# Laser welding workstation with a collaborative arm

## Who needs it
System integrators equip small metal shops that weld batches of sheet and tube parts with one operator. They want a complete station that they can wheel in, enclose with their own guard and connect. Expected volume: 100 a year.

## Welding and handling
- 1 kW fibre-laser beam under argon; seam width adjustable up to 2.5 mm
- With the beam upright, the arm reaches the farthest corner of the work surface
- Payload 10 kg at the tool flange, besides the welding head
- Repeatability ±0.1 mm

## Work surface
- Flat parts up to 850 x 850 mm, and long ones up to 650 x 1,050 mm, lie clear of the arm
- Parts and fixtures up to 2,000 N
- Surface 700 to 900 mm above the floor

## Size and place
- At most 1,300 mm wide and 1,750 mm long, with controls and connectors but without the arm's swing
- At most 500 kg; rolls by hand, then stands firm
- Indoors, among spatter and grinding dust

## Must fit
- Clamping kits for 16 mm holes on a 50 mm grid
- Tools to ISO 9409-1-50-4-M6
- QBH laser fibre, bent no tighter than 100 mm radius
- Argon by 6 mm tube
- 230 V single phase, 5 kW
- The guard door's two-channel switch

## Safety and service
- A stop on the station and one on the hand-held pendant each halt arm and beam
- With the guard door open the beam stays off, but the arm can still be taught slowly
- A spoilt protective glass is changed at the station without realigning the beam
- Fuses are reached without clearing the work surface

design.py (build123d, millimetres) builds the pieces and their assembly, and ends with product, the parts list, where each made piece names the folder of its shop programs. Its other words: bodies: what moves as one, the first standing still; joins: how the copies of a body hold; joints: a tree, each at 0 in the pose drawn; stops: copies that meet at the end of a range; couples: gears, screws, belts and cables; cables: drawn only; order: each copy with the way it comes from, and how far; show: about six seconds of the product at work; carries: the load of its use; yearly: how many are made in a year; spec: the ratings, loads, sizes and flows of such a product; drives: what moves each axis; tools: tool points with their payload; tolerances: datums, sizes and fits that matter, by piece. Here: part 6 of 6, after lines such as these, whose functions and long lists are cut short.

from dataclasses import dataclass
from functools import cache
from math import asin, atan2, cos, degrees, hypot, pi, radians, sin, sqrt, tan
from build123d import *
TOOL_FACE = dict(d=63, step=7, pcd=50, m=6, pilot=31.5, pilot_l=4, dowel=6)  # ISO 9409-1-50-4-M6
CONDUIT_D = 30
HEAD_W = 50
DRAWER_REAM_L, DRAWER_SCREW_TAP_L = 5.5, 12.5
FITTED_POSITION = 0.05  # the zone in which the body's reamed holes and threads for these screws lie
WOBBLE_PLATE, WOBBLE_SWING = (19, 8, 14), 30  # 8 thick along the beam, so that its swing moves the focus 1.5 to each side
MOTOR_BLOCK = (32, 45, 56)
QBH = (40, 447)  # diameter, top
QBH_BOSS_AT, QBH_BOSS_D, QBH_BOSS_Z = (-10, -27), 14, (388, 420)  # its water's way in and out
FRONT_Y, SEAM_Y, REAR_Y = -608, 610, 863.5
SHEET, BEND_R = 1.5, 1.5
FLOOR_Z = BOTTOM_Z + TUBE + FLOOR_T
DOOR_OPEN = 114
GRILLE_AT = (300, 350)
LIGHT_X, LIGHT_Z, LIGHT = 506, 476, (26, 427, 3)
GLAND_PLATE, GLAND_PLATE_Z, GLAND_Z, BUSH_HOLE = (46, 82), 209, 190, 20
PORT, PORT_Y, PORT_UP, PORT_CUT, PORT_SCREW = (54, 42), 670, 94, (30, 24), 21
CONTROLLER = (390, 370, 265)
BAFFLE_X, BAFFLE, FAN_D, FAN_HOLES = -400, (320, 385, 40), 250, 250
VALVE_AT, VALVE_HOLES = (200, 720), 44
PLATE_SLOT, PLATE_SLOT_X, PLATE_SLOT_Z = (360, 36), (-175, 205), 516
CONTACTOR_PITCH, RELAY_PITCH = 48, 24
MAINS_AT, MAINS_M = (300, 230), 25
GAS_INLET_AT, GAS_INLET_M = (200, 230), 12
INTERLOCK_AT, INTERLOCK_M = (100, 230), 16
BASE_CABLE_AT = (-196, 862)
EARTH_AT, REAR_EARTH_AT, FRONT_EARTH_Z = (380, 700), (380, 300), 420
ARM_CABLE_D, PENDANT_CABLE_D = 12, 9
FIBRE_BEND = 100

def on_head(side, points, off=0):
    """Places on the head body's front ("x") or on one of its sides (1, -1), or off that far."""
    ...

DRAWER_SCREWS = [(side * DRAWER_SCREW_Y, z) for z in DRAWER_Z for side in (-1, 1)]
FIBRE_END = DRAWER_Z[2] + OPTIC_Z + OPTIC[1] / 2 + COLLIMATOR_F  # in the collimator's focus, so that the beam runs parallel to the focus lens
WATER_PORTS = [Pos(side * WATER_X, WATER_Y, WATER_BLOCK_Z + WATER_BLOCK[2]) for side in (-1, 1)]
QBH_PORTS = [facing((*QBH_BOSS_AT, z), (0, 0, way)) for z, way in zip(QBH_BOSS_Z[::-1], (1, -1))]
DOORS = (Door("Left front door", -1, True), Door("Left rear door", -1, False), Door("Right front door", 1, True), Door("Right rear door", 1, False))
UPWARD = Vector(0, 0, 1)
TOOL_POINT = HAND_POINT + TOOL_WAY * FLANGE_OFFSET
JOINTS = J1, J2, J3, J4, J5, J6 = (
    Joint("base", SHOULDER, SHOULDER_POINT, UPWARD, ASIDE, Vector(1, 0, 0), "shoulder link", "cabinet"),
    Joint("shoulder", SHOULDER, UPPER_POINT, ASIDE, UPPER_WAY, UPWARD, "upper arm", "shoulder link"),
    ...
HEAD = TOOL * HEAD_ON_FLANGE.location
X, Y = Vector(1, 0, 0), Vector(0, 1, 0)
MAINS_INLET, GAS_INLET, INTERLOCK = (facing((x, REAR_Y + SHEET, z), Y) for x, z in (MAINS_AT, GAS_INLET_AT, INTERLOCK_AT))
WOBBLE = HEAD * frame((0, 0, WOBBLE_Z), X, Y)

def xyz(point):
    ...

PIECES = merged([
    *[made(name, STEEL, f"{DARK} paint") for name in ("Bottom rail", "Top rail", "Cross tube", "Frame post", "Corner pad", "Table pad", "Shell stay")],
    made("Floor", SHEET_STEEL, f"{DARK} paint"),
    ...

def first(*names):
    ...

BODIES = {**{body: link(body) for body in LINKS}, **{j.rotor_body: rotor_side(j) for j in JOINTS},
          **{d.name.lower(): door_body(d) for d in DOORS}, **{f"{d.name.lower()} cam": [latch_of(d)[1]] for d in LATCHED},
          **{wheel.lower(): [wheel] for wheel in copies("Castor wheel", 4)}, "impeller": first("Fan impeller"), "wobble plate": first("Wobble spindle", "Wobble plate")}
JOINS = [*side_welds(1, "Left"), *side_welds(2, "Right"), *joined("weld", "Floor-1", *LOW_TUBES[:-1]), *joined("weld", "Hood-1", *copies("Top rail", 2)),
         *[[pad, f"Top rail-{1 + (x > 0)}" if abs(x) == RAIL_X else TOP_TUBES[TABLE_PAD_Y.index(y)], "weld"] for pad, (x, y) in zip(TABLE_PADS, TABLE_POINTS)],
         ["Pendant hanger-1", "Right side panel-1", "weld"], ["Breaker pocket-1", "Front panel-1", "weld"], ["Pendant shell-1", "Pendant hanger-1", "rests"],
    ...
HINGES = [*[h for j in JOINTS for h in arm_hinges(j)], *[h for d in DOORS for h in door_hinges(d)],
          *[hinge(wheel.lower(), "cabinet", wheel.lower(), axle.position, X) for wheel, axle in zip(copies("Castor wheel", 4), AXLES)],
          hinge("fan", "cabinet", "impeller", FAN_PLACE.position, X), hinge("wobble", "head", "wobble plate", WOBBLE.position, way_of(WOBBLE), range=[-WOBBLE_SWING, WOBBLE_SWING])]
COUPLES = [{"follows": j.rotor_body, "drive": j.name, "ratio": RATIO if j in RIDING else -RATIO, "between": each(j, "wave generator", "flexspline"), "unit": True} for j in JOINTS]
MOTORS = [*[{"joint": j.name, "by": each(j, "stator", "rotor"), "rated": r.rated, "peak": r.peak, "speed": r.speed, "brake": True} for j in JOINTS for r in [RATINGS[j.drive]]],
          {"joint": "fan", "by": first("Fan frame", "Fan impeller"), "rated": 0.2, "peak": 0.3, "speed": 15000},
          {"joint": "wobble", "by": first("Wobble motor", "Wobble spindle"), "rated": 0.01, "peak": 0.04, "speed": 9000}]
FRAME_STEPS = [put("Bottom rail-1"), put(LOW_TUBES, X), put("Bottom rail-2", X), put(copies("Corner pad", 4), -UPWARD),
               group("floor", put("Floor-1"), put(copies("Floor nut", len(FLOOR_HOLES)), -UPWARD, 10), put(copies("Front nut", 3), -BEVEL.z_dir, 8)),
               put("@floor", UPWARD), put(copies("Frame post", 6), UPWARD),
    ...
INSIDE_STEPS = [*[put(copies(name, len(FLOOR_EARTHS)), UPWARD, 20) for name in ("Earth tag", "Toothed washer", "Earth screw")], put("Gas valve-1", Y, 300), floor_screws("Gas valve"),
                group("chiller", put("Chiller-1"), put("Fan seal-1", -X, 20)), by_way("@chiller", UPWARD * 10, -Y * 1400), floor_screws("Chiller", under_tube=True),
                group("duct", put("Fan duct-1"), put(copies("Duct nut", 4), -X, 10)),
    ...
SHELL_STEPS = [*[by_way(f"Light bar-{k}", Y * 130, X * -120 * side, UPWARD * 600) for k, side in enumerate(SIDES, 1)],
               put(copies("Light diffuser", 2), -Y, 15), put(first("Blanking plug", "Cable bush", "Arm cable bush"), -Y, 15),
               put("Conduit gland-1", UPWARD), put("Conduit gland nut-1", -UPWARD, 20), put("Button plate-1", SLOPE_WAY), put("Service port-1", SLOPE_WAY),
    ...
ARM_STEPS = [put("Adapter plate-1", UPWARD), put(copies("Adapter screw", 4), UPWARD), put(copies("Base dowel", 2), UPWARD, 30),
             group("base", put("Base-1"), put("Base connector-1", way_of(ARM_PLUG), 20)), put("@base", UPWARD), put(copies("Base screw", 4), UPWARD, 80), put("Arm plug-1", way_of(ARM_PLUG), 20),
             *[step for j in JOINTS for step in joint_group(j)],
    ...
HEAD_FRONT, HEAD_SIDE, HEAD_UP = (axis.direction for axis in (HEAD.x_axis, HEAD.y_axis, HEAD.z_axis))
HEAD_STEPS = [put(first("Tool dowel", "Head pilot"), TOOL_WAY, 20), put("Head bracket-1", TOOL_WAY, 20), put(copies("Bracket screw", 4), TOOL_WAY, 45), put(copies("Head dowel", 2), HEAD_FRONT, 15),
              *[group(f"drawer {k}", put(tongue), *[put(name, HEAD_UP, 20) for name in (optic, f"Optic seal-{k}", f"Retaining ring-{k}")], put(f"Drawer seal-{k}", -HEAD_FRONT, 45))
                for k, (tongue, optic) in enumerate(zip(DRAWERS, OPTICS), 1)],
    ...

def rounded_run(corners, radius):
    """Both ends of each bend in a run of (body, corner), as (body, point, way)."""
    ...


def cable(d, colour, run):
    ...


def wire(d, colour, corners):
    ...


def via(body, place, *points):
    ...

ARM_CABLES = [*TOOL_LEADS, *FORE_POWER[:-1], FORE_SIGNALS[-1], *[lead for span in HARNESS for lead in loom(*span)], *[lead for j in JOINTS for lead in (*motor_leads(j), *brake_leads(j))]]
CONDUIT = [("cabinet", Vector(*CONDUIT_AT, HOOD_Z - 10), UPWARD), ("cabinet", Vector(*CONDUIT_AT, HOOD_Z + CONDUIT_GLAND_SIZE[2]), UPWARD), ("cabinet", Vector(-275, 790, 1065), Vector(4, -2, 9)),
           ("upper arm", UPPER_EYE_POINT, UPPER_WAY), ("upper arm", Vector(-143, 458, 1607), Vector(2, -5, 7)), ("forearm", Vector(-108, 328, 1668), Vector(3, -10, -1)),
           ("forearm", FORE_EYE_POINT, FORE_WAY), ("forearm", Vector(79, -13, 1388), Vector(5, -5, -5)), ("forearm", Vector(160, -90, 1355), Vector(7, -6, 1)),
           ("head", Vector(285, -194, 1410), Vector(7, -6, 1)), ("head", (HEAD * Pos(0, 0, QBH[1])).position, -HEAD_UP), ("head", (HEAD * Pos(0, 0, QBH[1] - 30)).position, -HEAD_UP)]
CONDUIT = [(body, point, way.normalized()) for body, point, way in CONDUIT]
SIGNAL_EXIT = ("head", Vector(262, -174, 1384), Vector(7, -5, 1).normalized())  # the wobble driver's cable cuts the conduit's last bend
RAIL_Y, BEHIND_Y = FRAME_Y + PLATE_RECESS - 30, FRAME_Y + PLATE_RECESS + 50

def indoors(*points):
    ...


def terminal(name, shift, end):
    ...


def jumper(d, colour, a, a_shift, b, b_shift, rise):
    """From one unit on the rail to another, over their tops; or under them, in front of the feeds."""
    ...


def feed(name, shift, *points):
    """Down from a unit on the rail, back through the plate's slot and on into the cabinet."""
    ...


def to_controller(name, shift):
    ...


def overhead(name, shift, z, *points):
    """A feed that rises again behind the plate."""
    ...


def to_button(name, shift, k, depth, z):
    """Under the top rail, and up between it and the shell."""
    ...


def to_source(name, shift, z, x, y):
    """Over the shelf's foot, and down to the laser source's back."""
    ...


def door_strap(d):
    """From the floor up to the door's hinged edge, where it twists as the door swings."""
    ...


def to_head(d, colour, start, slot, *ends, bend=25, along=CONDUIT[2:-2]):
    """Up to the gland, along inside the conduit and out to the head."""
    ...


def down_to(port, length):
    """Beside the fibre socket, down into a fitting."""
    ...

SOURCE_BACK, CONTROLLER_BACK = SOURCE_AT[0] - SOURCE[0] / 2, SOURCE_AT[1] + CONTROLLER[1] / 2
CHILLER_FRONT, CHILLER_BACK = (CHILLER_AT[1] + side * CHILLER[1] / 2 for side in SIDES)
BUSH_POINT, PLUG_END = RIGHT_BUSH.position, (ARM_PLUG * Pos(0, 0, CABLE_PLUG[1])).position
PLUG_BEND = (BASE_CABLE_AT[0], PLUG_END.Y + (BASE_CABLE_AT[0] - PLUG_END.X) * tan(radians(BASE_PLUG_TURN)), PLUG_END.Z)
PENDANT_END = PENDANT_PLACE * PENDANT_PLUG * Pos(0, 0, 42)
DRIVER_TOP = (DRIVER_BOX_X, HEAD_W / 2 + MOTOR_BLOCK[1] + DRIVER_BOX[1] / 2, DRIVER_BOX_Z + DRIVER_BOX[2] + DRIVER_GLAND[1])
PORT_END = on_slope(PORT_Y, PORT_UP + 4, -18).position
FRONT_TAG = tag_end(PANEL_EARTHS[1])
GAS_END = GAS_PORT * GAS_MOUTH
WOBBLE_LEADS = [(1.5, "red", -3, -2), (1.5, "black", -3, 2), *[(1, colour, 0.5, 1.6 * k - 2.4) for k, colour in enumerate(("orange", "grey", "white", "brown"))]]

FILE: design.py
# Rails, each with its source, and what hangs on it:
#   230 V 32 A   mains inlet, breaker, terminal block, fuse block: chiller 1100 W (10 A fuse); robot controller with its pendant, 500 W in the mean (10 A); fan 85 W and
#                24 V supply (4 A); and through the first pole of both contactors in series, the laser source 3000 W (20 A).
#   Earth        from the terminal block to the floor's screw and the front panel's stud, from the floor to the studs of the rear panel and the four doors, and with each
#                mains cable to its unit. Shell and frame are one weldment; tray and table are earthed by their screws, the arm by a core of its cable.
#   24 V 10 A    supply on the rail: PLC, both safety relays, head controller, and through the PLC's outputs the gas valve, light bars and laser enable.
#   15 V 3 A     head controller: wobble driver, by the cable in the conduit. The driver feeds the motor's coil by two leads, and closes its position loop by four more:
#                5 V and return to the sensor, and its two signals back to the driver's input. The robot controller sets the wobble by RS-485, and the PLC starts it.
#   48 V 40 A    robot controller, out through the second and third poles of both contactors and back, then by the arm cable and base connector to the harness, which
#                goes from board to board: two cores of 2.5 mm2 to a pole as far as the shoulder, one to the elbow, and two of 0.5 mm2 behind the 12 A fuse on the elbow's board.
#                Each board's bridge, capacitors, motor plug and leads bear its motor's peak (37, 22 and 7.8 A; rated 15, 9.5 and 3.5 A): the large and medium motors have
#                two leads and two contacts of 23 A to a phase, the small ones one of 8 A. A bridge draws only its motor's power from
#                the rail: 15 A for a large motor at rated torque and full speed, and 30 A at peak torque. The controller keeps the sum under 40 A.
#                Each board's 3.3 V feeds the two encoder read heads that are soldered to it.
#   24 V 0.8 A   tool board in the tool flange, behind its 1 A fuse on the 48 V harness: the capped tool socket (30 V, 1.5 A), which also gets the CAN pair.
#   48 V 2 A     brake line: robot controller, the fourth pole of both contactors, and with the CAN pair in the purple cable to each board, whose brake switch opens the
#                brake by two leads. The motors can't feed this line, so the brakes close as soon as it opens.
#   Stops        the mushroom on the shoulder and the pendant's stop, whose bare contacts are looped through the controller's socket, open both channels of the first safety
#                relay. It opens the source's interlock and has the controller brake the arm at once; half a second later it drops both contactors, and with them the
#                laser's mains, the drives and the brake line. Controller and pendant stay on. Start and push buttons go to the PLC's inputs.
#   Guard        the guard door's switch (by the interlock socket) works the second safety relay, which opens the source's interlock and the controller's safeguard
#                input. With the door open the beam is off, and the arm moves only slowly, by the pendant's key and enabling switch.
#   Laser ready  the chiller's alarm contact and the head controller's ready contact lie in the source's interlock too, and both report to the PLC.
# Water runs from the chiller through the fibre socket's jacket and the head's water block in turn.
# Every lead of the arm ends in a keyed plug; the wrist's contacts pass the shafts bare, and are snapped into their plugs afterwards.
CABINET_CABLES = [
    wire(12, "black", overhead("Breaker", 0, 640, (360, 700, 640), (MAINS_AT[0], 760, 520), (MAINS_AT[0], 760, MAINS_AT[1]), (MAINS_AT[0], REAR_Y + SHEET - 9, MAINS_AT[1]))),
    jumper(8, "black", "Breaker", 0, "Terminal block", 10, 85), jumper(8, "black", "Terminal block", -10, "Fuse block", 0, 85),
    jumper(5, "black", "Fuse block", -18, "Contactor", 0, -65), jumper(5, "black", "Contactor", -8, "Contactor", -CONTACTOR_PITCH - 2, 70),
    jumper(5, "black", "Fuse block", -9, "Power supply", 20, -85),
    jumper(5, "blue", "Power supply", 10, "PLC", -40, 90), jumper(5, "blue", "Power supply", 0, "Safety relay", -2, 105), jumper(5, "blue", "Power supply", -15, "Head controller", 40, 90),
    jumper(4, "blue", "Safety relay", 4, "Contactor", 12, 95), jumper(4, "blue", "Safety relay", 9, "Contactor", -CONTACTOR_PITCH - 10, 75), jumper(4, "grey", "PLC", 45, "Safety relay", -RELAY_PITCH - 8, 75),
    jumper(4, "blue", "Safety relay", -7, "Safety relay", -RELAY_PITCH - 2, 80), jumper(9, "red", "Contactor", 4, "Contactor", -CONTACTOR_PITCH + 10, 85), jumper(4, "grey", "Head controller", 60, "PLC", -55, 70),
    wire(7, "black", to_controller("Fuse block", -27)), wire(9, "red", to_controller("Contactor", 12)), wire(9, "red", to_controller("Contactor", -CONTACTOR_PITCH + 12)),
    wire(5, "grey", to_controller("Safety relay", 6)), wire(5, "grey", to_controller("Safety relay", -RELAY_PITCH + 8)), wire(5, "blue", to_controller("PLC", 20)),
    wire(4, "grey", feed("Head controller", 63, (-235, -350, PLATE_SLOT_Z), (-CONTROLLER[0] / 2, -350, PLATE_SLOT_Z))),
    wire(8, "black", to_source("Contactor", -CONTACTOR_PITCH - 8, 380, -330, -380)), wire(5, "grey", to_source("PLC", -50, 420, -300, -340)),
    wire(5, "yellow", to_source("Safety relay", -RELAY_PITCH - 3, 450, -280, -300)),
    wire(4, "grey", feed("Head controller", -12, (-310, -260, PLATE_SLOT_Z), (-310, -260, 200), (SOURCE_BACK, -260, 200))),
    wire(4, "grey", indoors((-275, CHILLER_FRONT, 230), (-275, -20, 230), (SOURCE_BACK, -20, 230))),
    wire(4, "grey", overhead("PLC", -43, 600, (-108, 60, 600), (-108, 60, 480), (-108, CHILLER_FRONT, 480))),
    wire(7, "black", feed("Fuse block", 27)[:-1] + indoors((235, CHILLER_FRONT, PLATE_SLOT_Z))),
    wire(5, "black", overhead("Fuse block", 9, 620, (BAFFLE_X + 42, GRILLE_AT[0], 620), (BAFFLE_X + 42, GRILLE_AT[0], GRILLE_AT[1] + FAN_D / 2 + 3))),
    wire(5, "green", overhead("Terminal block", 2, 610, (EARTH_AT[0], 620, 610), (EARTH_AT[0], 620, FLOOR_Z + 3.2), (EARTH_AT[0], EARTH_AT[1] - 20, FLOOR_Z + 3.2))),
    wire(4, "grey", overhead("PLC", -20, 660, (*VALVE_AT, 660), (*VALVE_AT, FLOOR_Z + 62))),
    *[wire(2, colour, overhead("PLC", shift + up / 2, 680 + up, (side * 400, BEHIND_Y, 680 + up), (side * 495, -510, 660 + up), (side * 495, FRONT_Y + SHEET + 10, 660 + up)))
      for side, shift in ((-1, -60), (1, -35)) for colour, up in (("red", 0), ("black", 6))],
    wire(3, "green", indoors((EARTH_AT[0] + 2, EARTH_AT[1] - 20, FLOOR_Z + 3.2), (EARTH_AT[0] + 2, 650, FLOOR_Z + 3.2), (410, 650, 200), (REAR_EARTH_AT[0], REAR_Y - 3.2, 220),
                             (REAR_EARTH_AT[0], REAR_Y - 3.2, REAR_EARTH_AT[1] - 20))),
    wire(3, "green", indoors(FRONT_TAG, FRONT_TAG - UPWARD * 30, (400, -590, FRONT_TAG.Z - 30), (282, RAIL_Y, 450), terminal("Terminal block", 14, -1))),
    *map(door_strap, DOORS),
    wire(5, "yellow", overhead("Safety relay", -RELAY_PITCH + 2, 630, (38, 780, 630), (INTERLOCK_AT[0], 780, 520), (INTERLOCK_AT[0], 780, INTERLOCK_AT[1]), (INTERLOCK * Pos(0, 0, -9)).position)),
    *[wire(4, "grey", to_button("PLC", -10 + 6 * k, k, depth, 685)) for k, depth in enumerate((32, 28, 28, 28))], wire(5, "yellow", to_button("Safety relay", -2, 4, 32, 695)),
    wire(4, "blue", indoors((100, CONTROLLER_BACK, 540), (100, 60, 540), (100, 60, 700), (400, PORT_Y, 700), (400, PORT_Y, PORT_END.Z), PORT_END)),
    wire(ARM_CABLE_D, "black", indoors((-130, CONTROLLER_BACK, 520), (-130, 60, 520), (-130, 60, 680), (PLUG_BEND[0], 690, 680), (PLUG_BEND[0], 690, BASE_CABLE_AT[1]),
                                       (PLUG_BEND[0], SEAM_Y - 8, BASE_CABLE_AT[1]), PLUG_BEND, PLUG_END)),
    cable(PENDANT_CABLE_D, "black", [("cabinet", PENDANT_END.position, PENDANT_END.z_axis.direction), ("cabinet", Vector(556, -612, 400), -UPWARD), ("cabinet", Vector(556, -622, 260), Vector(0, -0.2, -1).normalized()),
                       ("cabinet", Vector(530, -648, 190), Vector(-1, 0, -0.4).normalized()),
                       *rounded_run(indoors(BUSH_POINT - Y * 3, (LIGHT_X, -500, GLAND_Z), (400, -480, 260), (400, -300, 450), (CONTROLLER[0] / 2, -300, 450)), 28)]),
    # Fibre, water and gas
    *[wire(10, "blue", indoors((SOURCE_BACK, y, 200), (x, y, 200), (x, 70, 200), (x, 70, z), (x + 110, 70, z), (x + 110, CHILLER_FRONT, z))) for x, y, z in ((-300, -70, 340), (-330, -110, 380))],
    wire(6, "blue", indoors((GAS_INLET_AT[0], REAR_Y + SHEET - 14, GAS_INLET_AT[1]), (GAS_INLET_AT[0], 800, GAS_INLET_AT[1]), (VALVE_AT[0], 800, FLOOR_Z + 14), (VALVE_AT[0], VALVE_AT[1] + 22, FLOOR_Z + 14))),
    to_head(7, "yellow", indoors((SOURCE_BACK, -200, 230), (-360, -200, 230), (-360, -200, 700), (-340, 500, 700)), 0, ((0, 0, QBH[1]), (0, 0, -1)), ((0, 0, FIBRE_END), (0, 0, -1)), bend=FIBRE_BEND),
    to_head(6, "black", indoors((-150, CHILLER_BACK, 480), (-150, 680, 480)), 1, ((*QBH_BOSS_AT, QBH_BOSS_Z[1] + 18), (0, 0, -1))),
    cable(6, "black", [("head", (HEAD * port * Pos(0, 0, 18)).position, -HEAD_UP) for port in (QBH_PORTS[1], WATER_PORTS[0])]),
    to_head(6, "black", indoors((-110, CHILLER_BACK, 480), (-110, 680, 480)), 2, *down_to(WATER_PORTS[1], 18)),
    to_head(6, "black", indoors((VALVE_AT[0], VALVE_AT[1] - 22, FLOOR_Z + 14), (VALVE_AT[0], 640, FLOOR_Z + 14), (0, 700, 400)), 3,
            ((-28, 12, QBH[1]), (0, 1, -4)), ((-24, 38, 270), (0, 0, -1)), ((-24, 34, 195), (0, 0, -1)), (GAS_END.position, -GAS_END.z_axis.direction)),
    to_head(5, "black", overhead("Head controller", 13, 644, (-285, 600, 644)), 4, ((-28, 32, QBH[1] - 12), (1, 2, -2)), (DRIVER_TOP, (0, 0, -1)), along=CONDUIT[2:-3] + [SIGNAL_EXIT]),
    *[wire(d, colour, via("head", WOBBLE, (x, y, HEAD_W / 2 + 40), (x, y, HEAD_W / 2 + MOTOR_BLOCK[1]))) for d, colour, x, y in WOBBLE_LEADS],
    cable(CONDUIT_D, "black", CONDUIT)]
CABLES = ARM_CABLES + CABINET_CABLES

SEAM_POSES = [(-20.1, -8.9, 19.4, 16.4, -6.6, -43.7), (-15.7, -0.8, 6.6, 21.2, -6, -48), (-12.5, 7.3, -7.2, 27.2, -5.6, -51.3)]
CORNER_POSES = [(-8.1, 13.6, -18.8, 43.2, -15.2, -60), (-3.4, 18.3, -26.1, 52.1, -24.8, -66), (1.1, 19.9, -27.4, 52.2, -34.1, -66),
                (5.4, 19, -22.9, 43.6, -42.8, -60), (8.9, 16.3, -13.9, 24.5, -49.2, -45), (11.2, 14, -3.7, -1.9, -51.5, -25)]
SECONDS = [1.3, 0.7, 0.7] + [0.3] * len(CORNER_POSES)
SHOW = [{"move": {**{j.name: angle for j, angle in zip(JOINTS, pose)}, "wobble": WOBBLE_SWING * (-1) ** k}, "seconds": seconds, "steady": k > 0}
        for k, (pose, seconds) in enumerate(zip(SEAM_POSES + CORNER_POSES, SECONDS))]
SHOW.append({"move": {**{j.name: 0 for j in JOINTS}, "wobble": 0}, "seconds": 1.5})


def on_fitting(port, up=16):
    return xyz((HEAD * port * Pos(0, 0, up)).position)


product = {
    "name": "Cobot laser welding workstation",
    "yearly": 100,
    "pieces": PIECES,
    "bodies": BODIES,
    "joins": JOINS,
    "joints": HINGES,
    "stops": [{"joint": d.name.lower(), "at": DOOR_OPEN, "between": first(d.name, f"{'Left' if d.side < 0 else 'Right'} side panel")} for d in DOORS],
    "couples": COUPLES,
    "drives": MOTORS,
    "tools": [{"on": "Tool flange-1", "at": xyz(TOOL_POINT), "payload_kg": 10}],
    "tolerances": {"Head body": {"features": [{"at": xyz(place.position), "position": FITTED_POSITION}
                                              for depth in (1, DRAWER_REAM_L + 2) for place in on_head("x", DRAWER_SCREWS, -depth)]}},
    "cables": CABLES,
    "order": FRAME_STEPS + INSIDE_STEPS + SHELL_STEPS + ARM_STEPS + HEAD_STEPS,
    "show": SHOW,
    "carries": [{"on": ["Table-1"], "newtons": 2000}],
    # The mass is an estimate: arm 38.5 kg, head 2.5, table and adapter 140, frame, panels and tray 168, source, chiller, controller and electrics 91
    "spec": {"grams": 440000, "volts": 230, "watts": 5000, "mates": [["Tool flange-1", f"PCD {TOOL_FACE['pcd']}"]],
             "flows": [*[{"of": "water", "bar": 4, "in": on_fitting(ports[0]), "out": on_fitting(ports[1]), "bore": 2.5} for ports in (QBH_PORTS, WATER_PORTS)],
                       {"of": "argon", "bar": 0.5, "in": on_fitting(GAS_END, -2), "out": xyz((HEAD * Pos(0, 0, 1)).position), "bore": 2.5}]},
}
